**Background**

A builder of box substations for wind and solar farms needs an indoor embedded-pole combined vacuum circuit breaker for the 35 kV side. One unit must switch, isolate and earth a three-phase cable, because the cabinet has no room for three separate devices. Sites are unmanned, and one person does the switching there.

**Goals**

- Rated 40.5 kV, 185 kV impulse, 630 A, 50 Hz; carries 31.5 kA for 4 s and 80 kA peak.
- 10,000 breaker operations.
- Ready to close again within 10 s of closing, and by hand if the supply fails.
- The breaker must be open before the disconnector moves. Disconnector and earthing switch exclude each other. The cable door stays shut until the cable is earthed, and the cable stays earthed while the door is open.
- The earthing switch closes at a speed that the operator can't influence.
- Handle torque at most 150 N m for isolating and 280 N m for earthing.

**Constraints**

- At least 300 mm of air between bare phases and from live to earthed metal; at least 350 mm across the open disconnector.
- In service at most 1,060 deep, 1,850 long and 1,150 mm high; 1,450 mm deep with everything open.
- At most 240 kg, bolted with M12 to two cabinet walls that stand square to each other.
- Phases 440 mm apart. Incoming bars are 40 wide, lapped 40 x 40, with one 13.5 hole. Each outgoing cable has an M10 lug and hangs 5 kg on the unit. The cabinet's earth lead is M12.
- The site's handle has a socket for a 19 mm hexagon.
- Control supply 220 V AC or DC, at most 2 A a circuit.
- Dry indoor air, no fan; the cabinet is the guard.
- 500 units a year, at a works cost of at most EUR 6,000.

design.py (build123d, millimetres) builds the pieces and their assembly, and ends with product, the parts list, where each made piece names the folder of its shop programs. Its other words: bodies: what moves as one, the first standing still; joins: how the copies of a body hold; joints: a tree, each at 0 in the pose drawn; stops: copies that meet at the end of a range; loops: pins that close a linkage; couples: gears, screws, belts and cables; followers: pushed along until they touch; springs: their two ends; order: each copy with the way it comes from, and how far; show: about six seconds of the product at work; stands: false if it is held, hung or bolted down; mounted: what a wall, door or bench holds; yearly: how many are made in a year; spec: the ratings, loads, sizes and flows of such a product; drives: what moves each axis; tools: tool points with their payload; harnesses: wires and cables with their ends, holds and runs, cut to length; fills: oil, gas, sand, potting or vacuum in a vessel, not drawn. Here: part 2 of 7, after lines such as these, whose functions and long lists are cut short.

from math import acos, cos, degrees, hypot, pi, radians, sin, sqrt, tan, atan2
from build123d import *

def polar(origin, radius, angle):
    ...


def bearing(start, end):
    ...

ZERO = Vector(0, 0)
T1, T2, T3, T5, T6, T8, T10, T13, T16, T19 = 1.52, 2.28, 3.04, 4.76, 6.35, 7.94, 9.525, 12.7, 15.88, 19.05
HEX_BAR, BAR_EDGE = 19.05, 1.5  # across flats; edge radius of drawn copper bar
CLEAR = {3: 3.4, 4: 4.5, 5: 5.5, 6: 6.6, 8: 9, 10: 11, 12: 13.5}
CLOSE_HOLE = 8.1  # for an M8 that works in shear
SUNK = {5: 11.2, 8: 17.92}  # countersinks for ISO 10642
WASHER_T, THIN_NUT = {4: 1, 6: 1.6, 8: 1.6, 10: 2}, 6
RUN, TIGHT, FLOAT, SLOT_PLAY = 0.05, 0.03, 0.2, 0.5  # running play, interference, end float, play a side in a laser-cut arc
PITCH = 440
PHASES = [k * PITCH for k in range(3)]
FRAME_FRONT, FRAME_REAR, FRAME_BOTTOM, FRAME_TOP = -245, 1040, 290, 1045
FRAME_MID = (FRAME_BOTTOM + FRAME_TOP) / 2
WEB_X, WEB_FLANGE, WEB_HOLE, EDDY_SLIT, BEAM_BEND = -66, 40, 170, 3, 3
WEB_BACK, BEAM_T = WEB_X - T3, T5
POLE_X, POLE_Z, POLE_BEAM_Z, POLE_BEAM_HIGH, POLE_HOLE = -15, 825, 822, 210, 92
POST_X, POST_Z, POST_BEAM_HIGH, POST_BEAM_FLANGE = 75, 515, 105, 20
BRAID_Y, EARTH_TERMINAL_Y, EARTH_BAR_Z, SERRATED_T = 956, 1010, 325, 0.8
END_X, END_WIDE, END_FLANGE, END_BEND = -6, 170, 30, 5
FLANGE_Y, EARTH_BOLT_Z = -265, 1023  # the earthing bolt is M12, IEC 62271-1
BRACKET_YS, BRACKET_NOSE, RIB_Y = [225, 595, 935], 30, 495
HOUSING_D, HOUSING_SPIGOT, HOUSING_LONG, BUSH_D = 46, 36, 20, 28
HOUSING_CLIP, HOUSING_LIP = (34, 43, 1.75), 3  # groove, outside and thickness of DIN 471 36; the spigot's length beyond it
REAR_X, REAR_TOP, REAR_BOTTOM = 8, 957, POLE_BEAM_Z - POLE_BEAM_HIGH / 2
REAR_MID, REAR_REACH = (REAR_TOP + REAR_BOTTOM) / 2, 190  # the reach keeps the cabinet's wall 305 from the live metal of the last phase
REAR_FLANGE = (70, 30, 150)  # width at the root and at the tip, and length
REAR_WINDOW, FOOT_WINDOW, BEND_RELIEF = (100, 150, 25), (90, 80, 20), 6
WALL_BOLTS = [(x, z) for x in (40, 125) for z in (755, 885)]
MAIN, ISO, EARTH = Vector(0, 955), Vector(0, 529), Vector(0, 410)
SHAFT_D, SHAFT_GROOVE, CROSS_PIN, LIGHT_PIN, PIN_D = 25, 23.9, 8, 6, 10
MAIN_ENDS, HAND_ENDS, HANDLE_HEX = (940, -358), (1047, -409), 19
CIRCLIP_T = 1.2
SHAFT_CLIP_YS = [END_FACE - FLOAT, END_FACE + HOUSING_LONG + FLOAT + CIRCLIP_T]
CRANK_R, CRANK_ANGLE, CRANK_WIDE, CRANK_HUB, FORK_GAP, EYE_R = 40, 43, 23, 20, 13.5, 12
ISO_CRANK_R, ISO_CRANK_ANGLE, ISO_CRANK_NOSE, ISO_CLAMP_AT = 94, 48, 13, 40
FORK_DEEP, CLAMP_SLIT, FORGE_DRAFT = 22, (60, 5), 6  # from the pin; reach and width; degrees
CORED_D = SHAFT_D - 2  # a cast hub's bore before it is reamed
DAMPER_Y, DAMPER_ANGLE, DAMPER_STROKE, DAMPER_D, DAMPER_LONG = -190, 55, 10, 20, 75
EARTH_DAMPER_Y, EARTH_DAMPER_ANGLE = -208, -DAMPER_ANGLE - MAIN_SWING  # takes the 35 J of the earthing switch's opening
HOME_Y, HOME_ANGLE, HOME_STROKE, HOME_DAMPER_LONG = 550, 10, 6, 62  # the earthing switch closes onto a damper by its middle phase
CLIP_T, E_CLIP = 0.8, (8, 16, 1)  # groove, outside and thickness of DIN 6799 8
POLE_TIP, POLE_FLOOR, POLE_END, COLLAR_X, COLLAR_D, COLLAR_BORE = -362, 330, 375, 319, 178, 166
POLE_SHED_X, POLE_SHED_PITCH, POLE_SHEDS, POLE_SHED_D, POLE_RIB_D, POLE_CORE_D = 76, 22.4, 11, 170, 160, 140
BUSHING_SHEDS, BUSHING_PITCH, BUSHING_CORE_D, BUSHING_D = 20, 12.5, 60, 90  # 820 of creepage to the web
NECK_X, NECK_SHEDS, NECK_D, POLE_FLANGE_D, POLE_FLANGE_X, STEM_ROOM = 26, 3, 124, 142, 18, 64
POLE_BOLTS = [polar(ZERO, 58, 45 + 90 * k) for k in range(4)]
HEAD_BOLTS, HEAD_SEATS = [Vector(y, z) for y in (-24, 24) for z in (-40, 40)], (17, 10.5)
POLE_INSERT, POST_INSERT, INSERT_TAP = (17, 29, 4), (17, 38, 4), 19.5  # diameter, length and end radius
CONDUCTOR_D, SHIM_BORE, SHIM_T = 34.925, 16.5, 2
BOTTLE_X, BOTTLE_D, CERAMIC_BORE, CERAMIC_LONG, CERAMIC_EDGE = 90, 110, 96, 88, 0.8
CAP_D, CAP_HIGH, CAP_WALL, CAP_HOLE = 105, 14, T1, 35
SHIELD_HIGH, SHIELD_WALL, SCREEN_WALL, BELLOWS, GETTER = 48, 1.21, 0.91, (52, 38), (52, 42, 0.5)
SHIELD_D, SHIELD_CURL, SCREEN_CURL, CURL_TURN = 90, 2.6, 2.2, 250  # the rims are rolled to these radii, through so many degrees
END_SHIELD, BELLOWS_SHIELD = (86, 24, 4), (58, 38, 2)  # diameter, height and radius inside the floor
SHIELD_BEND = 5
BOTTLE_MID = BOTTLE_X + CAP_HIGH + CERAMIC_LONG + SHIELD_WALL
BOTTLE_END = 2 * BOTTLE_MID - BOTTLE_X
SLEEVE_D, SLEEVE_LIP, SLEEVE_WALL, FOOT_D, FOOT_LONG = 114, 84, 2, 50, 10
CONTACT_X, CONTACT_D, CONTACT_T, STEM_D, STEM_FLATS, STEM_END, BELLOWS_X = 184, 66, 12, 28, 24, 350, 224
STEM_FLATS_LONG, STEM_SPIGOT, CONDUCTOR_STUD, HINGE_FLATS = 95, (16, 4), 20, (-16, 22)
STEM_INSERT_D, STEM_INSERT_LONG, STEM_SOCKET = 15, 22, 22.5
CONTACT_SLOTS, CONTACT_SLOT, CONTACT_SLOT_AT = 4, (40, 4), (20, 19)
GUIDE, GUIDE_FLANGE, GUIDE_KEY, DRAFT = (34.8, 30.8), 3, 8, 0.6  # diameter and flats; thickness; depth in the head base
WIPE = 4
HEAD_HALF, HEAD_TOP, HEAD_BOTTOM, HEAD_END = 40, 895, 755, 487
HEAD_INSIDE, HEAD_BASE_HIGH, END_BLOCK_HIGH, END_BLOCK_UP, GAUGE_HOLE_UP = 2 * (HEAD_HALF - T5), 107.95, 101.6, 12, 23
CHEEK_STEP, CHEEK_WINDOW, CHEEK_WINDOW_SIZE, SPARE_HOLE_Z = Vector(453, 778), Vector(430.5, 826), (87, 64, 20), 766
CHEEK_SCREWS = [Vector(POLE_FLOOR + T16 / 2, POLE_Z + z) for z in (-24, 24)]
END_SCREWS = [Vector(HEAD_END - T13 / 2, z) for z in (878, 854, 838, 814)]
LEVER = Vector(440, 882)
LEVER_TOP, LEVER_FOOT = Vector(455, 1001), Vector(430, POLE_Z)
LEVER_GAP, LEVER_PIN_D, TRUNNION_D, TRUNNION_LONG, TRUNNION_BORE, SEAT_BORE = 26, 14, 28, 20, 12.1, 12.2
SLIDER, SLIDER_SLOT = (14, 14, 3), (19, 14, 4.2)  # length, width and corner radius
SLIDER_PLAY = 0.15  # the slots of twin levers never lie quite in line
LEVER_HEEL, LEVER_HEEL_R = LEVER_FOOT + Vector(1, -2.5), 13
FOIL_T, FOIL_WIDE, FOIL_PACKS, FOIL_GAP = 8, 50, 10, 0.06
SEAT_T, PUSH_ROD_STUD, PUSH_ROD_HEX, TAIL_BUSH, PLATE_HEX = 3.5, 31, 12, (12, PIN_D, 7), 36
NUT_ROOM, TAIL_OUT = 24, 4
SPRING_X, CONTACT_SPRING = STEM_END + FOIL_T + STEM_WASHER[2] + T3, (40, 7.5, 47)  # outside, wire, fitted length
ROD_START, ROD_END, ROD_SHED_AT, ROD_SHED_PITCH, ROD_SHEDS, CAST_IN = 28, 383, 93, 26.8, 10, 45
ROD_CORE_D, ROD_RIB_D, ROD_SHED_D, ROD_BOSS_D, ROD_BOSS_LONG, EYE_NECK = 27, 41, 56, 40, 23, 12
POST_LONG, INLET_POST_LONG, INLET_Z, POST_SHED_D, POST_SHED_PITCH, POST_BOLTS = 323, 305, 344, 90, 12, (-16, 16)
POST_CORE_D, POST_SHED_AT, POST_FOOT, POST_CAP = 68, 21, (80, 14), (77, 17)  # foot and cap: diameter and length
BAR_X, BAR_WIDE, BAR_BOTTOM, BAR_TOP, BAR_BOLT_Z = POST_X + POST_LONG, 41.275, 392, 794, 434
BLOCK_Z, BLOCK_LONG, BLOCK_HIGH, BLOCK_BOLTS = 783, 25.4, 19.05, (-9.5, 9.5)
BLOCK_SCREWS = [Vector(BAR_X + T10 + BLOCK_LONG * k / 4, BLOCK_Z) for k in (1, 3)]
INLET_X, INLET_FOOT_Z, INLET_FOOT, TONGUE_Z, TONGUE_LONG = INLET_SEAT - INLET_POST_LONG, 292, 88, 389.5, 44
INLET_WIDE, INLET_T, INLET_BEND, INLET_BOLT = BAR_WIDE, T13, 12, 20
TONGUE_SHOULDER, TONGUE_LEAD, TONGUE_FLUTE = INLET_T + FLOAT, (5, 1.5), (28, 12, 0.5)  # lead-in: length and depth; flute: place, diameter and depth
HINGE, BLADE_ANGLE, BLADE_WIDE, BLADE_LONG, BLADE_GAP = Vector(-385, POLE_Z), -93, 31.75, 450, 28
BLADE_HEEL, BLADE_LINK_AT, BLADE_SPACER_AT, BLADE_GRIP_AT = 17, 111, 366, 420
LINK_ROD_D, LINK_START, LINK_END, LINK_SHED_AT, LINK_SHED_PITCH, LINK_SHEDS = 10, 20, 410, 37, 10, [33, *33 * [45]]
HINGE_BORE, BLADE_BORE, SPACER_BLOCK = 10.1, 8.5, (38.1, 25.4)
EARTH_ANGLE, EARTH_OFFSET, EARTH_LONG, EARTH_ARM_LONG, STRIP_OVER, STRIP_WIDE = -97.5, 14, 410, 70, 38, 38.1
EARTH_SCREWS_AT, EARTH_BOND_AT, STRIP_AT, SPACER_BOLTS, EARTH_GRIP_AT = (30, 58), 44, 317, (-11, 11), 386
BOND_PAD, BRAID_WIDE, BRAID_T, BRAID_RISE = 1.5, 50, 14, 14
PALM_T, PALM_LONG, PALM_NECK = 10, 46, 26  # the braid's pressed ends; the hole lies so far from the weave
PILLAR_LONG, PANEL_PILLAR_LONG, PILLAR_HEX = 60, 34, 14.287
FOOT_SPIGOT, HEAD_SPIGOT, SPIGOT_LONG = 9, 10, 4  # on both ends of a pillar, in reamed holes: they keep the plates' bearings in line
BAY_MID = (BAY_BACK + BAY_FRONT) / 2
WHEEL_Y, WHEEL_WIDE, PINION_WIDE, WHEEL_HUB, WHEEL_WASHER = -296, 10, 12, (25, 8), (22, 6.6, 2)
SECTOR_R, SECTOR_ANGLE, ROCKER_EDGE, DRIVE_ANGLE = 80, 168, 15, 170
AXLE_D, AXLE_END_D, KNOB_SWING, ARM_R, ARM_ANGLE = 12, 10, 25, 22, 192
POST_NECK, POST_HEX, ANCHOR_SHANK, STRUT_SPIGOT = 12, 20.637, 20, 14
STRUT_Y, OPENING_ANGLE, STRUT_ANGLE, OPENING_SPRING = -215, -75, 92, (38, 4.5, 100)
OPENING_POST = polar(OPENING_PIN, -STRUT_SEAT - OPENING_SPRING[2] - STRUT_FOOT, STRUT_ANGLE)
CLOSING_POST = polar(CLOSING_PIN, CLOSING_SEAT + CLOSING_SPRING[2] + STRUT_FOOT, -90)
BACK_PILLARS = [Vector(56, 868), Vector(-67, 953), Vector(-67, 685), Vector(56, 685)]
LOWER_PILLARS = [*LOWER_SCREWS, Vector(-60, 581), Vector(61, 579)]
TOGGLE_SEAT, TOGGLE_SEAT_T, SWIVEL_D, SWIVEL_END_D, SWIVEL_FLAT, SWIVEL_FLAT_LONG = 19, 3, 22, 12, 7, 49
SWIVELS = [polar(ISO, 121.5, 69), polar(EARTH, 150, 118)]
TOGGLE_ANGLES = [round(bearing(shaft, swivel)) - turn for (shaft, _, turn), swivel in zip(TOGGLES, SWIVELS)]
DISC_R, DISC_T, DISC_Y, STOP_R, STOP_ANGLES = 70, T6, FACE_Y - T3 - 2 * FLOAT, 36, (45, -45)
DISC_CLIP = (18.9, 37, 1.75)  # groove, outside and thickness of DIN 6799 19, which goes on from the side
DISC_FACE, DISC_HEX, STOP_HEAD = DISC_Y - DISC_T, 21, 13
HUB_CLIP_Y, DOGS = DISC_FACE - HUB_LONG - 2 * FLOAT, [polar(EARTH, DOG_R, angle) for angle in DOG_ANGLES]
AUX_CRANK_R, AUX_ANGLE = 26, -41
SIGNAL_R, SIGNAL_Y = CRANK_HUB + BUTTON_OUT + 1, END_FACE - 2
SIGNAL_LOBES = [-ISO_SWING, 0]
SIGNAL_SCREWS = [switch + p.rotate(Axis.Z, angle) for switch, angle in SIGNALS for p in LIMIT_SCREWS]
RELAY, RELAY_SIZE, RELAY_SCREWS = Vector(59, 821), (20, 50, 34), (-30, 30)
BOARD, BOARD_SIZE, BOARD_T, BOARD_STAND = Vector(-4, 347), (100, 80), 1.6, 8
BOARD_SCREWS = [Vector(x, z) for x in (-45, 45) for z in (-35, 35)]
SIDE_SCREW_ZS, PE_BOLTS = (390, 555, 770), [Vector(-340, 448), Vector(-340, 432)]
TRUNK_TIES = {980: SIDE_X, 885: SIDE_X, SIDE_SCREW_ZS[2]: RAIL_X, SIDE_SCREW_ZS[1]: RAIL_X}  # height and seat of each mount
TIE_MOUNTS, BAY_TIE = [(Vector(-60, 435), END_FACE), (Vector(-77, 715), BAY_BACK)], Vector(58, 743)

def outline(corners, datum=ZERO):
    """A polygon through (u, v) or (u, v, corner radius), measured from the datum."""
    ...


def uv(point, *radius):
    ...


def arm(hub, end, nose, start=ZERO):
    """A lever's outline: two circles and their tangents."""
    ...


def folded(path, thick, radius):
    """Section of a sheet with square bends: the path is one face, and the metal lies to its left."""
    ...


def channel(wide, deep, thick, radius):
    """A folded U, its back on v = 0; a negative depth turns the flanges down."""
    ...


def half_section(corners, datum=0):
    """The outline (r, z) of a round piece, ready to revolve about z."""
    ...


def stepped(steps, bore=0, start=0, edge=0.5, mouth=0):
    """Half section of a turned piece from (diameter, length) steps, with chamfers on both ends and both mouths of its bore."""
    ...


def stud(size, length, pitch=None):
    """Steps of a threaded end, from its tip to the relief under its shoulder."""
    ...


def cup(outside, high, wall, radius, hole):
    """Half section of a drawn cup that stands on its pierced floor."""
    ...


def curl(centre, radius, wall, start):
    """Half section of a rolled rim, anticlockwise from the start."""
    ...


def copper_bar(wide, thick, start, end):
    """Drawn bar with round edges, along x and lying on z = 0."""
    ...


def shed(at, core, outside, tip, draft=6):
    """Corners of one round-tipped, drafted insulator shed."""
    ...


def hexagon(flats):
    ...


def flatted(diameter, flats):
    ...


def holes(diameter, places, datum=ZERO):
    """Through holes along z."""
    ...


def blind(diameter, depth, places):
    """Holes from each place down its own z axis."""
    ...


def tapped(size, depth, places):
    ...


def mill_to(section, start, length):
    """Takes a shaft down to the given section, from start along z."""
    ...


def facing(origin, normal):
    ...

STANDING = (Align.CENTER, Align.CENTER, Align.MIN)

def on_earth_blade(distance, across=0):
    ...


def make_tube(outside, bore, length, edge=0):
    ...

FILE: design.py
def make_front_end_plate():
    datum, high = Vector(END_X, FRAME_MID), FRAME_TOP - FRAME_BOTTOM
    on_flange = lambda side, z: facing((side * END_WIDE / 2, z - FRAME_MID, FRAME_FRONT - FLANGE_Y), (side, 0, 0))
    with BuildPart() as plate:
        extrude(Plane.XZ * channel(END_WIDE, END_FLANGE, T5, END_BEND), high / 2, both=True)
        holes(HOUSING_SPIGOT + FLOAT, [MAIN, ISO, EARTH], datum)
        holes(FOOT_SPIGOT, BACK_PILLARS + LOWER_PILLARS, datum)
        holes(ANCHOR_SHANK + FLOAT, [CLOSING_POST], datum)
        holes(STRUT_SPIGOT + FLOAT, [OPENING_POST], datum)
        holes(SWIVEL_END_D, SWIVELS, datum)
        holes(3, [BOARD + p for p in BOARD_SCREWS] + [RELAY + Vector(0, z) for z in RELAY_SCREWS] + SIGNAL_SCREWS, datum)
        holes(5, [TIE_MOUNTS[0][0]], datum)
        blind(5, T5, [on_flange(1, z) for z in {*SIDE_SCREW_ZS, *TRUNK_TIES}])
        blind(CLEAR[12], T5, [on_flange(-1, EARTH_BOLT_Z)])
    return plate.part


def make_rear_end_plate():
    top, bottom = POST_Z + POST_BEAM_HIGH / 2, POST_Z - POST_BEAM_HIGH / 2
    with BuildPart() as plate:
        extrude(outline([(WEB_BACK, FRAME_BOTTOM), (REAR_X, FRAME_BOTTOM, 5), (POST_X, bottom), (POST_X, top), (REAR_X, 680, 10),
                         (REAR_X, 990, 5), (WEB_BACK + WEB_FLANGE, FRAME_TOP), (WEB_BACK, FRAME_TOP)], ISO), T5)
        holes(HOUSING_SPIGOT + FLOAT, [ISO, EARTH], ISO)
    return plate.part


def make_frame_rib():
    """Ties the post beam to the web and carries the middle bearings of both hand shafts."""
    toe, top, bottom = POST_X - BEAM_T, POST_Z + 20, POST_Z - POST_BEAM_HIGH / 2 + 11
    with BuildPart() as rib:
        extrude(outline([(WEB_X, 381), (28, 381, 28), (28, bottom, 5), (toe, bottom), (toe, top), (20, 571, 10), (WEB_X, 571)], ISO), T5)
        holes(HOUSING_SPIGOT + FLOAT, [ISO, EARTH], ISO)
    return rib.part


def make_bearing_bracket():
    seat, top, lip = POLE_BEAM_Z + POLE_BEAM_HIGH / 2, FRAME_TOP - T3, WEB_BACK + WEB_FLANGE
    with BuildPart() as bracket:
        extrude(outline([(lip - 8, seat), (BRACKET_NOSE, seat, 26), (BRACKET_NOSE, 973, 30), (-2, top, 4), (WEB_X + 4, top), (WEB_X, top - 4), (WEB_X, top - 10),
                         (lip - 8, top - 20, 10)], MAIN), T5)
        holes(HOUSING_SPIGOT, [ZERO])
    return bracket.part


def make_bearing_housing(spigot=HOUSING_SPIGOT, tail=()):
    """Welded into the frame, and coated with it."""
    with BuildPart() as housing:
        revolve(stepped([*tail, (spigot, T5), (HOUSING_D, HOUSING_LONG - T5)], BUSH_D, -sum(length for _, length in tail), edge=1, mouth=0.8), Axis.Z)
    return housing.part


def make_plate_housing():
    """Pressed into a finished plate of the mechanism from the inside, where the shaft's crank keeps it"""
    return make_bearing_housing(HOUSING_SPIGOT + TIGHT)


def make_bracket_housing():
    """Pressed into its bracket once the frame is coated, and kept by a circlip behind it."""
    groove, _, thick = HOUSING_CLIP
    return make_bearing_housing(HOUSING_SPIGOT + TIGHT, [(HOUSING_SPIGOT - FLOAT, HOUSING_LIP), (groove, thick + 2 * RUN)])


def rear_foot():
    """The rear bracket's foot, from the end of its bend, with a window amid its bolt holes."""
    datum = Vector(REAR_X + END_BEND, REAR_MID)
    with BuildSketch(mode=Mode.PRIVATE) as foot:
        add(outline([(datum.X, REAR_BOTTOM), (154, REAR_BOTTOM, 8), (154, 924, 8), (70, 984, 5), (53, 984, 2), (53, REAR_TOP, 3), (datum.X, REAR_TOP)], datum))
        with Locations(*[Vector(bolt) - datum for bolt in WALL_BOLTS]):
            Circle(CLEAR[12] / 2, mode=Mode.SUBTRACT)
        with Locations((Vector(WALL_BOLTS[0]) + Vector(WALL_BOLTS[-1])) / 2 - datum):
            RectangleRounded(*FOOT_WINDOW, mode=Mode.SUBTRACT)
    return foot.sketch


def rear_openings():
    """A window lightens the rear bracket's web, and slots end the bends of its flanges"""
    with BuildSketch(mode=Mode.PRIVATE) as openings:
        with Locations((REAR_FLANGE[2] / 2, POLE_BEAM_Z - REAR_MID)):
            RectangleRounded(*REAR_WINDOW)
        with Locations(*[(REAR_FLANGE[2] + BEND_RELIEF / 2, edge - REAR_MID) for edge in (REAR_BOTTOM, REAR_TOP)]):
            SlotCenterToCenter(2 * (END_BEND + T5 + 1), BEND_RELIEF, rotation=90)
    return openings.sketch


def make_rear_bracket():
    """The frame's tail: a folded channel, welded to the end plate in line with the pole beam. Its web is bent out into a foot for the cabinet's wall."""
    high, (root, tip, long) = REAR_TOP - REAR_BOTTOM, REAR_FLANGE
    with BuildPart() as bracket:
        extrude(Plane.YZ * channel(high, -root, T5, END_BEND), long)
        extrude(Plane.XZ * outline([(0, -root), (long, -root), (long, -tip)]), high, both=True, mode=Mode.SUBTRACT)
        extrude(Plane.XZ * folded([(long, -T5), (REAR_REACH, -T5), (REAR_REACH, 2 * END_BEND)], T5, END_BEND), high / 2, both=True)
        extrude(Plane(origin=(REAR_REACH, 0, END_BEND), x_dir=(0, 0, 1), z_dir=(-1, 0, 0)) * rear_foot(), T5)
        extrude(rear_openings(), -T5, mode=Mode.SUBTRACT)
    return bracket.part


PILLAR_STUD, PILLAR_TAP = 16, 15


def make_pillar(length):
    """Hexagon pillar with a spigot at each end. Its stud passes through a plate into a nut; its head is tapped."""
    with BuildPart() as pillar:
        extrude(hexagon(PILLAR_HEX), length)
        revolve(stepped([*stud(8, PILLAR_STUD - SPIGOT_LONG), (FOOT_SPIGOT - RUN, SPIGOT_LONG + length), (HEAD_SPIGOT - RUN, SPIGOT_LONG)],
                        start=-PILLAR_STUD, edge=0.4), Axis.Z)
        tapped(8, PILLAR_TAP + SPIGOT_LONG, [(0, 0, length + SPIGOT_LONG)])
    return pillar.part


def make_panel_pillar():
    with BuildPart() as pillar:
        extrude(hexagon(PILLAR_HEX), PANEL_PILLAR_LONG)
        revolve(stepped([*stud(8, PILLAR_STUD), (8, 2)], start=-PILLAR_STUD, edge=0.7), Axis.Z)
        tapped(6, PILLAR_TAP, [(0, 0, PANEL_PILLAR_LONG)])
    return pillar.part


# ======== Long shafts and their cranks
def clip_grooves(ends, *more):
    """Start, width and diameter of a long shaft's circlip grooves; a hand shaft has one more, (y, clip), at its nose."""
    grooves = [(y, SHAFT_GROOVE, CIRCLIP_T) for y in SHAFT_CLIP_YS] + [(y, *clip[::2]) for y, clip in more]
    return [(ends[0] - y - RUN, thick + 2 * RUN, root) for y, root, thick in grooves]


def long_shaft(ends, grooves, cranks, spigot=0):
    """Ground shaft from its rear end, with circlip grooves, a cross hole (y, angle, diameter) for each crank, and a spigot of that length."""
    rear, nose = ends
    revolve(stepped([(SHAFT_D - RUN, rear - nose - spigot)] + [(AXLE_D - 2 * RUN, spigot)] * bool(spigot), edge=1), Axis.Z)
    for start, wide, root in grooves:
        revolve(stepped([(SHAFT_D + 2, wide)], root, start, edge=0), Axis.Z, mode=Mode.SUBTRACT)
    for y, angle, pin in cranks:
        with Locations(facing((0, 0, rear - y), polar(ZERO, 1, angle + 90))):
            Hole(pin / 2)


MAIN_CRANKS = [*[(y, CRANK_ANGLE) for y in PHASES], (DAMPER_Y, DAMPER_ANGLE), (BAY_MID, DRIVE_ANGLE)]
STRUT_CRANK = (STRUT_Y, OPENING_ANGLE)
ISO_CRANKS = [*[(y, ISO_CRANK_ANGLE) for y in PHASES], (BAY_MID, TOGGLE_ANGLES[0])]
EARTH_CRANKS = [*[(y, EARTH_ANGLE) for y in PHASES], (BAY_MID, TOGGLE_ANGLES[1]), (EARTH_DAMPER_Y, EARTH_DAMPER_ANGLE), (HOME_Y, HOME_ANGLE)]
ISO_GROOVES, EARTH_GROOVES = clip_grooves(HAND_ENDS, (DISC_FACE, DISC_CLIP)), clip_grooves(HAND_ENDS, (HUB_CLIP_Y, E_CLIP))
HUB_SPIGOT = DISC_FACE - HAND_ENDS[1]


def make_main_shaft():
    with BuildPart() as shaft:
        long_shaft(MAIN_ENDS, clip_grooves(MAIN_ENDS), [*[(y, angle, CROSS_PIN) for y, angle in (*MAIN_CRANKS, STRUT_CRANK)], (WHEEL_Y - T13 / 2, AUX_ANGLE, LIGHT_PIN)])
    return shaft.part


def hand_shaft(grooves, cranks, lobe_angle, flats, spigot=0):
    long_shaft(HAND_ENDS, grooves, [*[(y, angle, CROSS_PIN) for y, angle in cranks], (SIGNAL_Y - T13 / 2, lobe_angle, LIGHT_PIN)], spigot)
    mill_to(hexagon(flats), HAND_ENDS[0] - DISC_Y, DISC_Y - HAND_ENDS[1])


def make_disconnector_shaft():
    """The handle's socket goes on a hexagon of 19."""
    with BuildPart() as shaft:
        hand_shaft(ISO_GROOVES, ISO_CRANKS, SIGNAL_LOBES[0], HANDLE_HEX)
    return shaft.part


def make_earthing_shaft():
    """Its disc sits on the hexagon, and the handle's hub turns on the spigot."""
    with BuildPart() as shaft:
        hand_shaft(EARTH_GROOVES, EARTH_CRANKS, SIGNAL_LOBES[1], DISC_HEX, HUB_SPIGOT)
    return shaft.part


def shaft_seat(pin=CROSS_PIN, at=0):
    holes(SHAFT_D, [ZERO])
    with Locations(facing((0, 0, at), (0, 1, 0))):
        Hole(pin / 2)


def fork(radius):
    with Locations((radius, 0)):
        Box(2 * FORK_DEEP, 60, FORK_GAP, mode=Mode.SUBTRACT)
    holes(PIN_D, [(radius, 0)])


def fork_crank_parting():
    return arm(CRANK_HUB, Vector(CRANK_R, 0), EYE_R + FORK_GAP / 2 * tan(radians(FORGE_DRAFT)))


def make_fork_crank():
    """Drop forging, parted in its middle; faces, bores and fork are machined."""
    with BuildPart() as crank:
        extrude(fork_crank_parting(), CRANK_WIDE / 2, both=True, taper=FORGE_DRAFT)
        fork(CRANK_R)
        shaft_seat()
    return crank.part


def clamp_slit():
    with BuildSketch() as slit:
        SlotOverall(*CLAMP_SLIT, align=(Align.MIN, Align.CENTER))
    return slit.sketch


def disconnector_crank_casting():
    with BuildPart(mode=Mode.PRIVATE) as casting:
        extrude(arm(ISO_CRANK_NOSE, Vector(ISO_CRANK_R, 0), ISO_CRANK_NOSE), CRANK_WIDE / 2, both=True)
        Cylinder(CRANK_HUB, CRANK_WIDE)
        fillet([e for e in casting.edges().filter_by(Axis.Z) if 10 < e.center().X < CRANK_HUB], 8)
        holes(CORED_D, [ZERO])
    return casting.part


def make_disconnector_crank():
    """Investment casting with a slit hub: the bolt takes out the play, the cross pin carries the torque."""
    with BuildPart() as crank:
        add(disconnector_crank_casting())
        fork(ISO_CRANK_R)
        extrude(clamp_slit(), CRANK_WIDE, both=True, mode=Mode.SUBTRACT)
        with Locations(facing((ISO_CLAMP_AT, 0, 0), (0, 1, 0))):
            Hole(CLEAR[8] / 2)
        shaft_seat()
    return crank.part


def make_auxiliary_crank():
    """Its pin works the fork on the auxiliary switch"""
    with BuildPart() as crank:
        extrude(arm(CRANK_HUB, Vector(AUX_CRANK_R, 0), 7), T13)
        holes(LIGHT_PIN, [(AUX_CRANK_R, 0)])
        shaft_seat(LIGHT_PIN, T13 / 2)
    return crank.part


def clip_groove(diameter):
    """Steps of a pin's end, from its tip to the groove for a square clip."""
    return [(diameter - RUN, 2.5), (diameter - 2, CLIP_T + 0.1)]


def clip_ends(diameter, grip):
    """Half section of a pin about its middle, with a groove for a square clip on each side of the grip."""
    end = clip_groove(diameter)
    return stepped([*end, (diameter - RUN, grip + 2 * FLOAT), *end[::-1]], start=-grip / 2 - FLOAT - sum(length for _, length in end))


def make_clip_pin(diameter, grip):
    with BuildPart() as pin:
        revolve(clip_ends(diameter, grip), Axis.Z)
    return pin.part


# ======== Embedded pole
POLE_INSERTS = [Pos(p) for p in POLE_BOLTS] + [facing((p.X, p.Y, POLE_FLOOR - POLE_X), (0, 0, -1)) for p in HEAD_BOLTS]
SLEEVE_OUTSIDE = [(SLEEVE_LIP / 2, BOTTLE_END), (SLEEVE_LIP / 2, BOTTLE_END + SLEEVE_WALL), (SLEEVE_D / 2, BOTTLE_END + SLEEVE_WALL, 12),
                  (SLEEVE_D / 2, BOTTLE_X - SLEEVE_WALL, 12), (SLEEVE_LIP / 2, BOTTLE_X - SLEEVE_WALL), (SLEEVE_LIP / 2, BOTTLE_X)]


def post_inserts(length):
    return [Pos(0, z) for z in POST_BOLTS] + [facing((0, z, length), (0, 0, -1)) for z in POST_BOLTS]


def knurled_end(diameter, length, radius):
    """Half section of what the resin grips: diamond knurled, and rounded to ease the field."""
    return half_section([(0, 0), (diameter / 2, 0), (diameter / 2, length, radius), (0, length)])


def insert_rooms(places, size):
    for place in places:
        revolve(place * knurled_end(*size), Axis(place), mode=Mode.SUBTRACT)


def make_pole_body():
    """Epoxy pole: a ribbed bushing through the frame, the flange, the ribbed interrupter barrel and the collar."""
    bushing = [c for k in range(1, BUSHING_SHEDS + 1) for c in shed(POLE_TIP + BUSHING_PITCH * k, BUSHING_CORE_D, BUSHING_D, 2.2)]
    neck = [c for k in range(NECK_SHEDS) for c in shed(NECK_X + POLE_SHED_PITCH / 2 * k, NECK_D, POLE_CORE_D, 2.8)]
    barrel = [c for k in range(-1, 2 * POLE_SHEDS)
              for c in shed(POLE_SHED_X + POLE_SHED_PITCH / 2 * k, POLE_CORE_D, POLE_RIB_D if k % 2 else POLE_SHED_D, 3)]
    flange = [(BUSHING_D / 2, POLE_X), (POLE_FLANGE_D / 2, POLE_X, 2), (POLE_FLANGE_D / 2, POLE_FLANGE_X, 3), (NECK_D / 2, POLE_FLANGE_X + 1)]
    collar = [(POLE_CORE_D / 2, COLLAR_X - 2), (COLLAR_D / 2, COLLAR_X, 4), (COLLAR_D / 2, POLE_END, 2)]
    outside = [(BUSHING_CORE_D / 2, POLE_TIP, 7), *bushing, (BUSHING_CORE_D / 2, -102), (BUSHING_D / 2, -96, 5), *flange, *neck,
               (NECK_D / 2, 55), (POLE_CORE_D / 2, 58), *barrel, *collar]
    inside = [(COLLAR_BORE / 2 + 1, POLE_END, 2), (COLLAR_BORE / 2, POLE_FLOOR), (STEM_ROOM / 2, POLE_FLOOR), (STEM_ROOM / 2 - 1, BOTTLE_END),
              *SLEEVE_OUTSIDE, (FOOT_D / 2, BOTTLE_X), (FOOT_D / 2, BOTTLE_X - FOOT_LONG), (CONDUCTOR_D / 2, BOTTLE_X - FOOT_LONG),
              (CONDUCTOR_D / 2, POLE_TIP)]
    with BuildPart() as pole:
        revolve(half_section(outside + inside, POLE_X), Axis.Z)
        insert_rooms(POLE_INSERTS, POLE_INSERT)
    return pole.part


def make_insert(size):
    with BuildPart() as insert:
        revolve(knurled_end(*size), Axis.Z)
        tapped(10, INSERT_TAP, [facing((0, 0, 0), (0, 0, -1))])
    return insert.part


CONDUCTOR_LONG = BOTTLE_X - FOOT_LONG - SHIM_T - HINGE.X


def make_pole_conductor():
    """From the disconnector's hinge to an M16 stud in the fixed stem."""
    tip, shoulder = HINGE_FLATS
    with BuildPart() as conductor:
        revolve(stepped([(CONDUCTOR_D, CONDUCTOR_LONG - tip), *stud(16, CONDUCTOR_STUD)[::-1]], start=tip, edge=1.5), Axis.Z)
        mill_to(flatted(50, BLADE_GAP), tip, shoulder - tip)
        with Locations(facing((0, 0, 0), (1, 0, 0))):
            Hole(HINGE_BORE / 2)
    return conductor.part


def make_timing_shim():
    """Faced for each pole to between 1.5 and 2.5, at 0.05 for 9 degrees, so that the conductor is tight (50 to 70 N m)
    where a jig lines its hinge flats up with those of the moving stem"""
    return make_tube(CONDUCTOR_D, SHIM_BORE, SHIM_T)


def make_fixed_stem():
    spigot, deep = STEM_SPIGOT
    with BuildPart() as stem:
        revolve(stepped([(FOOT_D, FOOT_LONG), (CAP_HOLE - RUN, 10), (32, CONTACT_X - CONTACT_T - BOTTLE_X - 10), (spigot - RUN, deep)]), Axis.Z)
        tapped(16, CONDUCTOR_STUD + 4, [facing((0, 0, 0), (0, 0, -1))])
    return stem.part


STEM_LONG = STEM_END - CONTACT_X - CONTACT_T


def make_moving_stem():
    """Its flats run in the guide, so that the bellows is never twisted"""
    (spigot, deep), shank = STEM_SPIGOT, STEM_END - BELLOWS_X + SCREEN_WALL
    with BuildPart() as stem:
        revolve(stepped([(spigot - RUN, deep), (34, STEM_LONG - shank), (STEM_D - FLOAT, shank)], start=-deep), Axis.Z)
        mill_to(flatted(50, STEM_FLATS - FLOAT), STEM_LONG, -STEM_FLATS_LONG)
        blind(STEM_INSERT_D, STEM_SOCKET, [(0, 0, STEM_LONG)])
    return stem.part


def make_stem_insert():
    """Brazed into the moving stem, which leaves the furnace too soft for the push rod's M12"""
    return make_tube(STEM_INSERT_D - RUN, 12, STEM_INSERT_LONG, 0.3)


def contact_slots():
    with BuildSketch() as slots:
        with PolarLocations(0, CONTACT_SLOTS):
            with Locations(CONTACT_SLOT_AT):
                SlotOverall(*CONTACT_SLOT)
    return slots.sketch


def contact_section():
    spigot, deep = STEM_SPIGOT
    return half_section([(spigot / 2, 0), (CONTACT_D / 2, 0, 3), (CONTACT_D / 2, CONTACT_T, 3), (spigot / 2 + deep, CONTACT_T), (spigot / 2, CONTACT_T - 2)])


def make_contact():
    """Copper-chromium ring; four slanted slots drive the arc round its rim"""
    with BuildPart() as contact:
        revolve(contact_section(), Axis.Z)
        extrude(contact_slots(), CONTACT_T, mode=Mode.SUBTRACT)
    return contact.part


def make_moving_contact():
    """The fixed contact's mirror image: face to face their petals lie over each other, and the current loops through the arc"""
    with BuildPart() as contact:
        mirror(make_contact(), Plane.YZ)
    return contact.part


def make_ceramic():
    with BuildPart() as ceramic:
        revolve(stepped([(BOTTLE_D, CERAMIC_LONG)], CERAMIC_BORE, edge=CERAMIC_EDGE, mouth=CERAMIC_EDGE), Axis.Z)
    return ceramic.part


def make_end_cap():
    """Seal cup of an alloy that expands as alumina does, brazed by its edge to the metallised ceramic"""
    with BuildPart() as cap:
        revolve(cup(CAP_D, CAP_HIGH, CAP_WALL, 6, CAP_HOLE), Axis.Z)
    return cap.part


def make_end_shield():
    """Screens the brazed joint from the field; its rim is rolled inward"""
    outside, high, radius = END_SHIELD
    with BuildPart() as shield:
        revolve(cup(outside, high - SCREEN_CURL, SCREEN_WALL, radius, BELLOWS[0] + 2), Axis.Z)
        revolve(curl((outside / 2 - SCREEN_CURL, high - SCREEN_CURL), SCREEN_CURL, SCREEN_WALL, 0), Axis.Z)
    return shield.part


def vapour_shield_wall(start):
    """Half section of wall and flange, from so high up."""
    rim, wall, under = BOTTLE_D / 2, SHIELD_D / 2, SHIELD_HIGH - SHIELD_WALL
    return half_section([(wall, start), (wall, under, SHIELD_BEND), (rim, under), (rim, SHIELD_HIGH),
                         (wall - SHIELD_WALL, SHIELD_HIGH, SHIELD_BEND + SHIELD_WALL), (wall - SHIELD_WALL, start)])


def make_vapour_shield():
    """One of two that lie flange to flange between the ceramics and keep the arc's vapour off them.
    The wall stands 10.8 from the contacts, and the rolled rim as far from the bellows shield"""
    with BuildPart() as shield:
        revolve(vapour_shield_wall(SHIELD_CURL), Axis.Z)
        revolve(curl((SHIELD_D / 2 - SHIELD_CURL, SHIELD_CURL), SHIELD_CURL, SHIELD_WALL, -CURL_TURN), Axis.Z)
    return shield.part


def make_bellows_shield():
    """Its rim is rolled outward, beyond the end of the vapour shield"""
    outside, high, radius = BELLOWS_SHIELD
    with BuildPart() as shield:
        revolve(cup(outside, high - SCREEN_CURL, SCREEN_WALL, radius, STEM_D - FLOAT + RUN), Axis.Z)
        revolve(curl((outside / 2 - SCREEN_WALL + SCREEN_CURL, high - SCREEN_CURL), SCREEN_CURL, SCREEN_WALL, 180 - CURL_TURN), Axis.Z)
    return shield.part


BELLOWS_LONG = BOTTLE_END - CAP_WALL - BELLOWS_X


def make_bellows():
    """18 folds with a wall of 0.15, drawn as their envelope"""
    return make_tube(*BELLOWS, BELLOWS_LONG)


def make_stem_guide():
    """Shut in between the interrupter's cap and the head base, whose pocket keeps it from turning"""
    inner, outer = -10, POLE_FLOOR + GUIDE_KEY - FLOAT - BOTTLE_END
    with BuildPart() as guide:
        Cylinder(22, GUIDE_FLANGE, align=STANDING)
        for reach in (inner, outer):
            extrude(flatted(*GUIDE), reach, taper=DRAFT)
        fillet(guide.faces().filter_by(Plane.XY).sort_by(Axis.Z)[-2].inner_wires().edges(), 1)
        for reach in (inner, outer):
            grown = 2 * abs(reach) * tan(radians(DRAFT))
            loft([flatted(STEM_D, STEM_FLATS), Pos(0, 0, reach) * flatted(STEM_D + grown, STEM_FLATS + grown)], ruled=True, mode=Mode.SUBTRACT)
    return guide.part


def make_cushion_sleeve():
    """Takes up the resin's shrinkage round the ceramics"""
    end = [(CAP_D / 2, BOTTLE_X, 6 + CAP_WALL), (CAP_D / 2, BOTTLE_X + CAP_HIGH), (BOTTLE_D / 2, BOTTLE_X + CAP_HIGH)]
    with BuildPart() as sleeve:
        revolve(half_section([*SLEEVE_OUTSIDE, *end, *[(c[0], 2 * BOTTLE_MID - c[1], *c[2:]) for c in end[::-1]]], BOTTLE_X), Axis.Z)
    return sleeve.part


# ======== Pole head
def side_taps(size, depth, places, x, z):
    """Tapped holes for the cheeks' screws in both edges of a block that stands at x, z."""
    tapped(size, depth, [facing((side * HEAD_INSIDE / 2, p.Y - z, p.X - x), (side, 0, 0)) for p in places for side in (-1, 1)])


def guide_pocket():
    with BuildSketch() as pocket:
        RectangleRounded(GUIDE[1] - 0.5, GUIDE[0] + 1, 8)
    return pocket.sketch


def make_head_base():
    with BuildPart() as base:
        Box(HEAD_INSIDE, HEAD_BASE_HIGH, T16, align=STANDING)
        holes(STEM_D + 1, [ZERO])
        extrude(guide_pocket(), GUIDE_KEY, mode=Mode.SUBTRACT)
        holes(CLEAR[10], HEAD_BOLTS)
        blind(*HEAD_SEATS, [(p.X, p.Y, T16) for p in HEAD_BOLTS])
        side_taps(8, 14, CHEEK_SCREWS, POLE_FLOOR, POLE_Z)
    return base.part


def make_head_cheek(outer_face):
    """The two cheeks differ in the face that is countersunk."""
    with BuildPart() as cheek:
        with BuildSketch():
            add(outline([(POLE_FLOOR, HEAD_BOTTOM, 2), (CHEEK_STEP.X, HEAD_BOTTOM, 7), uv(CHEEK_STEP, 4), (HEAD_END, CHEEK_STEP.Y, 11),
                         (HEAD_END, HEAD_TOP, 6), (POLE_FLOOR, HEAD_TOP, 2)], LEVER))
            with Locations(CHEEK_WINDOW - LEVER):
                RectangleRounded(*CHEEK_WINDOW_SIZE, mode=Mode.SUBTRACT)
        extrude(amount=T5)
        holes(LEVER_PIN_D, [ZERO])
        holes(CLOSE_HOLE, CHEEK_SCREWS, LEVER)
        holes(CLEAR[6], END_SCREWS, LEVER)
        holes(8, [(LEVER.X, SPARE_HOLE_Z)], LEVER)
        with Locations(*[facing(p - LEVER + Vector(0, 0, outer_face), (0, 0, 1 if outer_face else -1)) for p in BLOCK_SCREWS]):
            CounterSinkHole(CLEAR[5] / 2, SUNK[5] / 2, counter_sink_angle=90)
    return cheek.part


def make_head_end_block():
    """Closes the head and guides the push rod's tail. Its recess leaves 4 beyond the stroke for the rod's shoulder, and 6 for the wipe nuts."""
    with BuildPart() as block:
        with Locations((0, END_BLOCK_UP)):
            Box(HEAD_INSIDE, END_BLOCK_HIGH, T13, align=STANDING)
        holes(TAIL_BUSH[0], [ZERO])
        holes(5, [(0, GAUGE_HOLE_UP)])
        blind(NUT_ROOM, T13 - TAIL_BUSH[2], [facing((0, 0, 0), (0, 0, -1))])
        side_taps(6, 10, END_SCREWS, HEAD_END - T13, POLE_Z)
    return block.part


def make_bar_block():
    with BuildPart() as block:
        Box(HEAD_INSIDE, BLOCK_HIGH, BLOCK_LONG, align=STANDING)
        holes(CLEAR[8], [(y, 0) for y in BLOCK_BOLTS])
        side_taps(5, 10, BLOCK_SCREWS, BAR_X + T10, BLOCK_Z)
    return block.part


def make_foil_clamp():
    with BuildPart() as clamp:
        with BuildSketch():
            RectangleRounded(FOIL_WIDE + 4, 18, 3)
        extrude(amount=T8)
        holes(8, [(y, 0) for y in BLOCK_BOLTS])
    return clamp.part

def make_foil_link():
    """Packs of copper foil with press-welded ends; it flexes between the moving stem and the outgoing bar."""
    span, bend, pack = BAR_X - STEM_END, BLOCK_Z - 10 - POLE_Z, (FOIL_T + FOIL_GAP) / FOIL_PACKS
    with BuildPart() as link:
        with BuildSketch(Plane.YZ):
            with Locations((bend, span / 2)):
                for k in range(FOIL_PACKS):
                    Circle(span / 2 - k * pack)
                    Circle(span / 2 - (k + 1) * pack + FOIL_GAP, mode=Mode.SUBTRACT)
                Rectangle(span, span, align=(Align.MIN, Align.CENTER), mode=Mode.SUBTRACT)
            for at, top in ((0, 16), (span - FOIL_T, BAR_TOP - POLE_Z)):
                with Locations((bend, at)):
                    Rectangle(top - bend, FOIL_T, align=Align.MIN)
            with Locations(*[(bend, k * pack - FOIL_GAP) for k in range(1, FOIL_PACKS)]):
                Rectangle(-bend - 20, FOIL_GAP, align=Align.MIN, mode=Mode.SUBTRACT)
        extrude(amount=FOIL_WIDE / 2, both=True)
        holes(12.5, [ZERO])
        blind(CLEAR[8], FOIL_T, [(y, BLOCK_Z - POLE_Z, span) for y in BLOCK_BOLTS])
    return link.part


WIPE_NUT_X = LEVER_FOOT.X + TRUNNION_LONG / 2 + WIPE
WIPE_THREAD = (WIPE_NUT_X + 2 * THIN_NUT + 2 - SPRING_X, WIPE_NUT_X - WIPE - SPRING_X)


def make_push_rod():
    """Screws into the stem, clamps the foil link through the spring plate and a conical washer, and carries the contact spring."""
    with BuildPart() as rod:
        extrude(hexagon(HEX_BAR), PUSH_ROD_HEX)
        revolve(stepped([*stud(12, PUSH_ROD_STUD), (12, WIPE_THREAD[0]), (PIN_D - 2 * RUN, HEAD_END + TAIL_OUT - SPRING_X - WIPE_THREAD[0])],
                        start=-PUSH_ROD_STUD, edge=1.2), Axis.Z)
    return rod.part


def make_spring_plate():
    """A box spanner holds it while the push rod is tightened, so that no torque reaches guide and bellows"""
    with BuildPart() as plate:
        extrude(hexagon(PLATE_HEX), T3)
        fillet(plate.edges().filter_by(Axis.Z), 3)
        holes(SEAT_BORE, [ZERO])
    return plate.part


def make_spring_seat():
    outside, wire, fitted = CONTACT_SPRING
    with BuildPart() as seat:
        revolve(stepped([(outside - 2 * wire - 1, 5), (outside - 1, SEAT_T), (22, LEVER_FOOT.X - TRUNNION_LONG / 2 - SPRING_X - fitted - SEAT_T)],
                        SEAT_BORE, start=-5), Axis.Z)
        chamfer(seat.edges().filter_by(GeomType.CIRCLE).group_by(SortBy.RADIUS)[-1].sort_by(Axis.Z)[-1], 3)
    return seat.part


def make_trunnion():
    with BuildPart() as block:
        extrude(flatted(TRUNNION_D, TRUNNION_LONG), LEVER_GAP / 2 - FLOAT, both=True)
        revolve(clip_ends(PIN_D, LEVER_GAP + 2 * T5), Axis.Z)
        with Locations(facing((0, 0, 0), (1, 0, 0))):
            Hole(TRUNNION_BORE / 2)
    return block.part


def lever_slot():
    with BuildSketch() as slot:
        with Locations(LEVER_FOOT - LEVER):
            RectangleRounded(*SLIDER_SLOT, rotation=bearing(LEVER, LEVER_FOOT))
    return slot.sketch


def make_sliding_block():
    """Turns on the trunnion's pin and slides in the lever's slot: the contact force bears on faces, at 40 MPa"""
    long, wide, corner = SLIDER
    with BuildPart() as block:
        with BuildSketch():
            RectangleRounded(long, wide - SLIDER_PLAY, corner)
        extrude(amount=T5)
        holes(PIN_D, [ZERO])
    return block.part


def make_pole_lever():
    top, foot = LEVER_TOP - LEVER, LEVER_HEEL - LEVER
    with BuildPart() as lever:
        with BuildSketch():
            with BuildLine():
                crown = ThreePointArc(polar(top, 13, 25), polar(top, 13, 110), polar(top, 13, 200))
                heel = ThreePointArc(*[polar(foot, LEVER_HEEL_R, angle) for angle in (170, 255, 340)])
                inner = ThreePointArc(crown @ 1, (7, 66), (-15, 5))
                outer = ThreePointArc(crown @ 0, (36, 66), (18, -5))
                Line(inner @ 1, heel @ 0)
                Line(outer @ 1, heel @ 1)
            make_face()
            add(lever_slot(), mode=Mode.SUBTRACT)
        extrude(amount=T5)
        holes(LEVER_PIN_D, [ZERO])
        holes(PIN_D, [top])
    return lever.part


def make_lever_spacer():
    return make_tube(22, LEVER_PIN_D + 0.5, (HEAD_INSIDE - LEVER_GAP) / 2 - T5 - FLOAT, 0.5)


ROD_SHANK, SEAL_LAND = (8.5, CAST_IN, 1), 2  # under 9.25 of resin; the mould shuts on a plain land


def cast_in_rooms(length):
    insert_rooms([Pos(), facing((0, 0, length), (0, 0, -1))], ROD_SHANK)


def make_drive_rod():
    sheds = [c for k in range(-1, 2 * ROD_SHEDS) for c in shed(ROD_SHED_AT + ROD_SHED_PITCH / 2 * k, ROD_CORE_D, ROD_RIB_D if k % 2 else ROD_SHED_D, 1.8)]
    boss = [(ROD_BOSS_D / 2, ROD_START, 3), (ROD_BOSS_D / 2, ROD_START + ROD_BOSS_LONG, 3), (ROD_CORE_D / 2, ROD_START + ROD_BOSS_LONG + 2)]
    with BuildPart() as rod:
        revolve(half_section([(0, ROD_START), *boss, *sheds, (ROD_CORE_D / 2, ROD_END, 2), (0, ROD_END)], ROD_START), Axis.Z)
        cast_in_rooms(ROD_END - ROD_START)
    return rod.part


def eye(bore=PIN_D):
    """A ball with two flats, bored for a pin along y."""
    with BuildPart(mode=Mode.PRIVATE) as ball:
        Sphere(EYE_R)
        Box(2 * EYE_R, T13, 2 * EYE_R, mode=Mode.INTERSECT)
    add(ball.part)
    with Locations(facing((0, 0, 0), (0, 1, 0))):
        Hole(bore / 2)


def make_rod_eye(diameter, reach):
    with BuildPart() as end:
        revolve(stepped([(diameter, reach - SEAL_LAND), (ROD_SHANK[0], SEAL_LAND)], edge=0), Axis.Z)
        revolve(Pos(0, 0, reach) * knurled_end(*ROD_SHANK), Axis.Z)
        eye()
    return end.part


ROD_STUD_OUT, ROD_STUD_HEX = 76, 7


def make_rod_stud():
    """M12 stud with a hexagon to hold it by; its nuts set the contact gap."""
    with BuildPart() as end:
        extrude(Pos(0, 0, SEAL_LAND) * hexagon(HEX_BAR), ROD_STUD_HEX - SEAL_LAND)
        revolve(stepped([(ROD_SHANK[0], SEAL_LAND)], edge=0), Axis.Z)
        revolve(Rot(180, 0, 0) * knurled_end(*ROD_SHANK), Axis.Z)
        revolve(stepped([(12, ROD_STUD_OUT - SEAL_LAND)], start=SEAL_LAND, edge=1.2), Axis.Z)
    return end.part


# ======== Posts, terminals, disconnector and earthing switch
def make_post(length):
    (foot_d, foot), (cap_d, cap) = POST_FOOT, POST_CAP
    sheds = [c for at in range(POST_SHED_AT, length - POST_SHED_AT, POST_SHED_PITCH) for c in shed(at, POST_CORE_D, POST_SHED_D, 2.6)]
    with BuildPart() as post:
        revolve(half_section([(0, 0), (foot_d / 2, 0, 2), (foot_d / 2, foot, 2), (POST_CORE_D / 2, foot + 1), *sheds, (POST_CORE_D / 2, length - cap - 1),
                              (cap_d / 2, length - cap, 1.5), (cap_d / 2, length, 3), (0, length)]), Axis.Z)
        insert_rooms(post_inserts(length), POST_INSERT)
    return post.part


def outgoing_bar_outline():
    half = BAR_WIDE / 2
    return outline([(2 - half, BAR_BOTTOM, 2), (half - 2, BAR_BOTTOM, 2), (half + 1, BAR_BOTTOM + 9), (half + 1, BAR_TOP - 4), (half - 3, BAR_TOP, 3),
                    (3 - half, BAR_TOP, 3), (-half - 1, BAR_TOP - 4), (-half - 1, BAR_BOTTOM + 9)], Vector(0, POST_Z))


def make_outgoing_bar():
    """Takes a cable lug M10 on its outer face. The earthing blades ride up its tapered end and grip its edges; a palm of 40 lies between them."""
    with BuildPart() as bar:
        add(copper_bar(BAR_WIDE, T10, BAR_BOTTOM - POST_Z, BAR_TOP - POST_Z), rotation=(0, 0, 90))
        extrude(outgoing_bar_outline(), T10, mode=Mode.INTERSECT)
        holes(CLEAR[10], [(0, z) for z in (*POST_BOLTS, BAR_BOLT_Z - POST_Z)])
        holes(CLEAR[8], [(y, BLOCK_Z - POST_Z) for y in BLOCK_BOLTS])
    return bar.part


INLET_PATH = [(INLET_FOOT_Z - INLET_Z, INLET_FOOT), (INLET_FOOT_Z - INLET_Z, 0), *[(TONGUE_Z + INLET_T / 2 - INLET_Z, out) for out in (0, TONGUE_LONG)]]
TONGUE_DEEP = INLET_T + INLET_BEND


def make_incoming_terminal():
    """The foot is a bar end 40 for a lap of 40 x 40, DIN 43673: one hole 13.5, 20 from the end. The tongue, 356 mm2, is the disconnector's fixed contact:
    its milled sides each have a flute, so that a blade bears on two lands, which halves the force that a fault lifts it with.
    Its shoulders stop the blades, each phase by itself."""
    (lead, taper), (at, flute, deep), half = TONGUE_LEAD, TONGUE_FLUTE, BLADE_GAP / 2
    with BuildPart() as terminal:
        extrude(Plane.YZ * folded(INLET_PATH, INLET_T, INLET_BEND), INLET_WIDE / 2, both=True)
        fillet([edge for side in terminal.faces().filter_by(Plane.YZ) for edge in side.edges() if abs(edge.length - INLET_T) > RUN], BAR_EDGE)
        with BuildSketch(Plane.XZ):
            RectangleRounded(INLET_WIDE + 2 * FLOAT, 2 * INLET_FOOT, 10)
        extrude(amount=INLET_FOOT, both=True, mode=Mode.INTERSECT)
        holes(CLEAR[10], [(0, z) for z in POST_BOLTS])
        blind(CLEAR[12], INLET_T, [facing((0, INLET_PATH[0][0], INLET_FOOT - INLET_BOLT), (0, -1, 0))])
        with BuildSketch(Plane.XZ.offset(-INLET_PATH[-1][0])):
            add(outline([(half, TONGUE_SHOULDER), (INLET_WIDE, TONGUE_SHOULDER), (INLET_WIDE, TONGUE_LONG), (half - taper, TONGUE_LONG), (half, TONGUE_LONG - lead)]))
            with Locations((half - deep + flute / 2, at)):
                Circle(flute / 2)
            mirror(about=Plane.YZ)
        extrude(amount=TONGUE_DEEP, mode=Mode.SUBTRACT)
    return terminal.part


def blade_bar(thick, heel, tip, heel_radius, tip_radius):
    half = BLADE_WIDE / 2
    add(copper_bar(BLADE_WIDE, thick, heel, tip))
    extrude(outline([(heel, -half - FLOAT, heel_radius), (tip, -half - FLOAT, tip_radius), (tip, half + FLOAT, tip_radius),
                     (heel, half + FLOAT, heel_radius)]), thick, mode=Mode.INTERSECT)


def make_disconnector_blade():
    with BuildPart() as blade:
        blade_bar(T6, -BLADE_HEEL, BLADE_LONG, 6, 4)
        holes(HINGE_BORE, [ZERO, (BLADE_LINK_AT, 0)])
        holes(BLADE_BORE, [(BLADE_SPACER_AT, 0), (BLADE_GRIP_AT, 0)])
    return blade.part


def make_blade_spacer(length):
    return make_tube(12.4, BLADE_BORE, length, 0.4)


def make_link_sleeve():
    """Centres the link on its pin, and keeps a short circuit from pulling the blades together"""
    return make_tube(16, HINGE_BORE, (BLADE_GAP - T13) / 2 - 2 * FLOAT, 0.4)


def make_disconnector_link():
    """The first shed is small enough to clear the open blades. The plain end keeps the earthed rod 305 from the conductor while they are open."""
    sheds = [c for k, outside in enumerate(LINK_SHEDS) for c in shed(LINK_SHED_AT + LINK_SHED_PITCH * k, ROD_CORE_D, outside, 2.2)]
    with BuildPart() as link:
        revolve(half_section([(0, LINK_START), (ROD_CORE_D / 2, LINK_START, 3), *sheds, (ROD_CORE_D / 2, LINK_END, 3), (0, LINK_END)], LINK_START), Axis.Z)
        cast_in_rooms(LINK_END - LINK_START)
    return link.part


def earthing_arm_blank(pad=0):
    inner, outer = EARTH_OFFSET - BLADE_WIDE / 2, EARTH_OFFSET + BLADE_WIDE / 2 + pad
    with BuildPart(mode=Mode.PRIVATE) as blank:
        extrude(outline([(-CRANK_HUB, -CRANK_HUB, 19), (14, -CRANK_HUB, 15), (26, inner, 8), (EARTH_ARM_LONG, inner, 3), (EARTH_ARM_LONG, outer, 3),
                         (22, outer, 10), (10, CRANK_HUB, 8), (-CRANK_HUB, CRANK_HUB, 19)]), BAR_WIDE / 2, both=True)
        holes(CORED_D, [ZERO])
    return blank.part


def make_earthing_arm(bolt=8, depth=14, pad=0):
    """Investment casting. The last phase's arm is milled from copper, and takes the earth link on an M12, on a pad that stands proud of the blades"""
    with BuildPart() as hub:
        add(earthing_arm_blank(pad))
        holes(CLOSE_HOLE, [(at, EARTH_OFFSET) for at in EARTH_SCREWS_AT])
        tapped(bolt, depth, [facing((EARTH_BOND_AT, EARTH_OFFSET + BLADE_WIDE / 2 + pad, 0), (0, 1, 0))])
        shaft_seat()
    return hub.part


def make_bonded_arm():
    return make_earthing_arm(12, BLADE_WIDE + BOND_PAD, BOND_PAD)


def make_earthing_blade():
    """A pair has 400 mm2, and reaches 215 C in 4 s at 31.5 kA. Closed, the tips stand 4 beyond the bar's land, and the stop tube 5.5 short of the bar."""
    with BuildPart() as blade:
        blade_bar(T6, EARTH_SCREWS_AT[0] - BLADE_HEEL, EARTH_LONG, 15, 3)
        holes(BLADE_BORE, [*[(STRIP_AT + at, 0) for at in SPACER_BOLTS], (EARTH_GRIP_AT, 0)])
        with Locations(*[(at, 0, T6) for at in EARTH_SCREWS_AT]):
            CounterSinkHole(CLOSE_HOLE / 2, SUNK[8] / 2, counter_sink_angle=90)
    return blade.part


def make_earthing_spacer():
    """Copper block that joins a pair of blades to the shorting strip."""
    with BuildPart() as block:
        with Locations((0, (SPACER_BLOCK[1] - BLADE_WIDE) / 2)):
            Box(*SPACER_BLOCK, BAR_WIDE)
        holes(BLADE_BORE, [(at, 0) for at in SPACER_BOLTS])
        tapped(10, SPACER_BLOCK[1], [facing((0, -BLADE_WIDE / 2, 0), (0, -1, 0))])
    return block.part


def make_shorting_strip():
    with BuildPart() as strip:
        add(copper_bar(STRIP_WIDE, T10, -PITCH - STRIP_OVER, PITCH + STRIP_OVER), rotation=(0, 0, 90))
        holes(CLEAR[10], [(0, y - PITCH) for y in PHASES])
    return strip.part


def make_earth_bar(pitch, first=CLEAR[12]):
    """Copper bar for two M12. One links the bonded arm to the braid; one on the web takes the cabinet's earth,
    and is tapped for the braid's bolt, which stays in it as a stud"""
    with BuildPart() as bar:
        add(copper_bar(BAR_WIDE, T10, -BRAID_WIDE / 2, pitch + BRAID_WIDE / 2), rotation=(0, 0, 90))
        holes(first, [ZERO])
        holes(CLEAR[12], [(0, pitch)])
    return bar.part


PALMS = [(on_earth_blade(EARTH_BOND_AT, BLADE_WIDE / 2 + BOND_PAD - PALM_T / 2), EARTH_ANGLE), (Vector(WEB_X + T10 + PALM_T / 2, EARTH_BAR_Z), -90)]


def make_earth_braid():
    """Arches over the shaft in the plane of its swing: closing slackens it, and nothing twists it"""
    moving, fixed = (polar(hole - EARTH, -PALM_NECK, angle) for hole, angle in PALMS)
    rise = polar(moving, -BRAID_RISE, EARTH_ANGLE)
    radius = (rise.X - fixed.X) / (1 - sin(radians(EARTH_ANGLE)))
    with BuildPart() as braid:
        with BuildSketch():
            with BuildLine():
                arch = JernArc(rise, rise - moving, radius, 90 - EARTH_ANGLE)
                Line(moving, rise)
                Line(arch @ 1, fixed)
            trace(line_width=BRAID_T)
            with Locations(*[Pos(neck) * Rot(0, 0, angle) for neck, (_, angle) in zip((moving, fixed), PALMS)]):
                Rectangle(PALM_LONG, PALM_T, align=(Align.MIN, Align.CENTER))
        extrude(amount=BRAID_WIDE / 2, both=True)
        blind(CLEAR[12], PALM_T, [facing(polar(hole - EARTH, PALM_T / 2, angle + 90), polar(ZERO, 1, angle + 90)) for hole, angle in PALMS])
    return braid.part
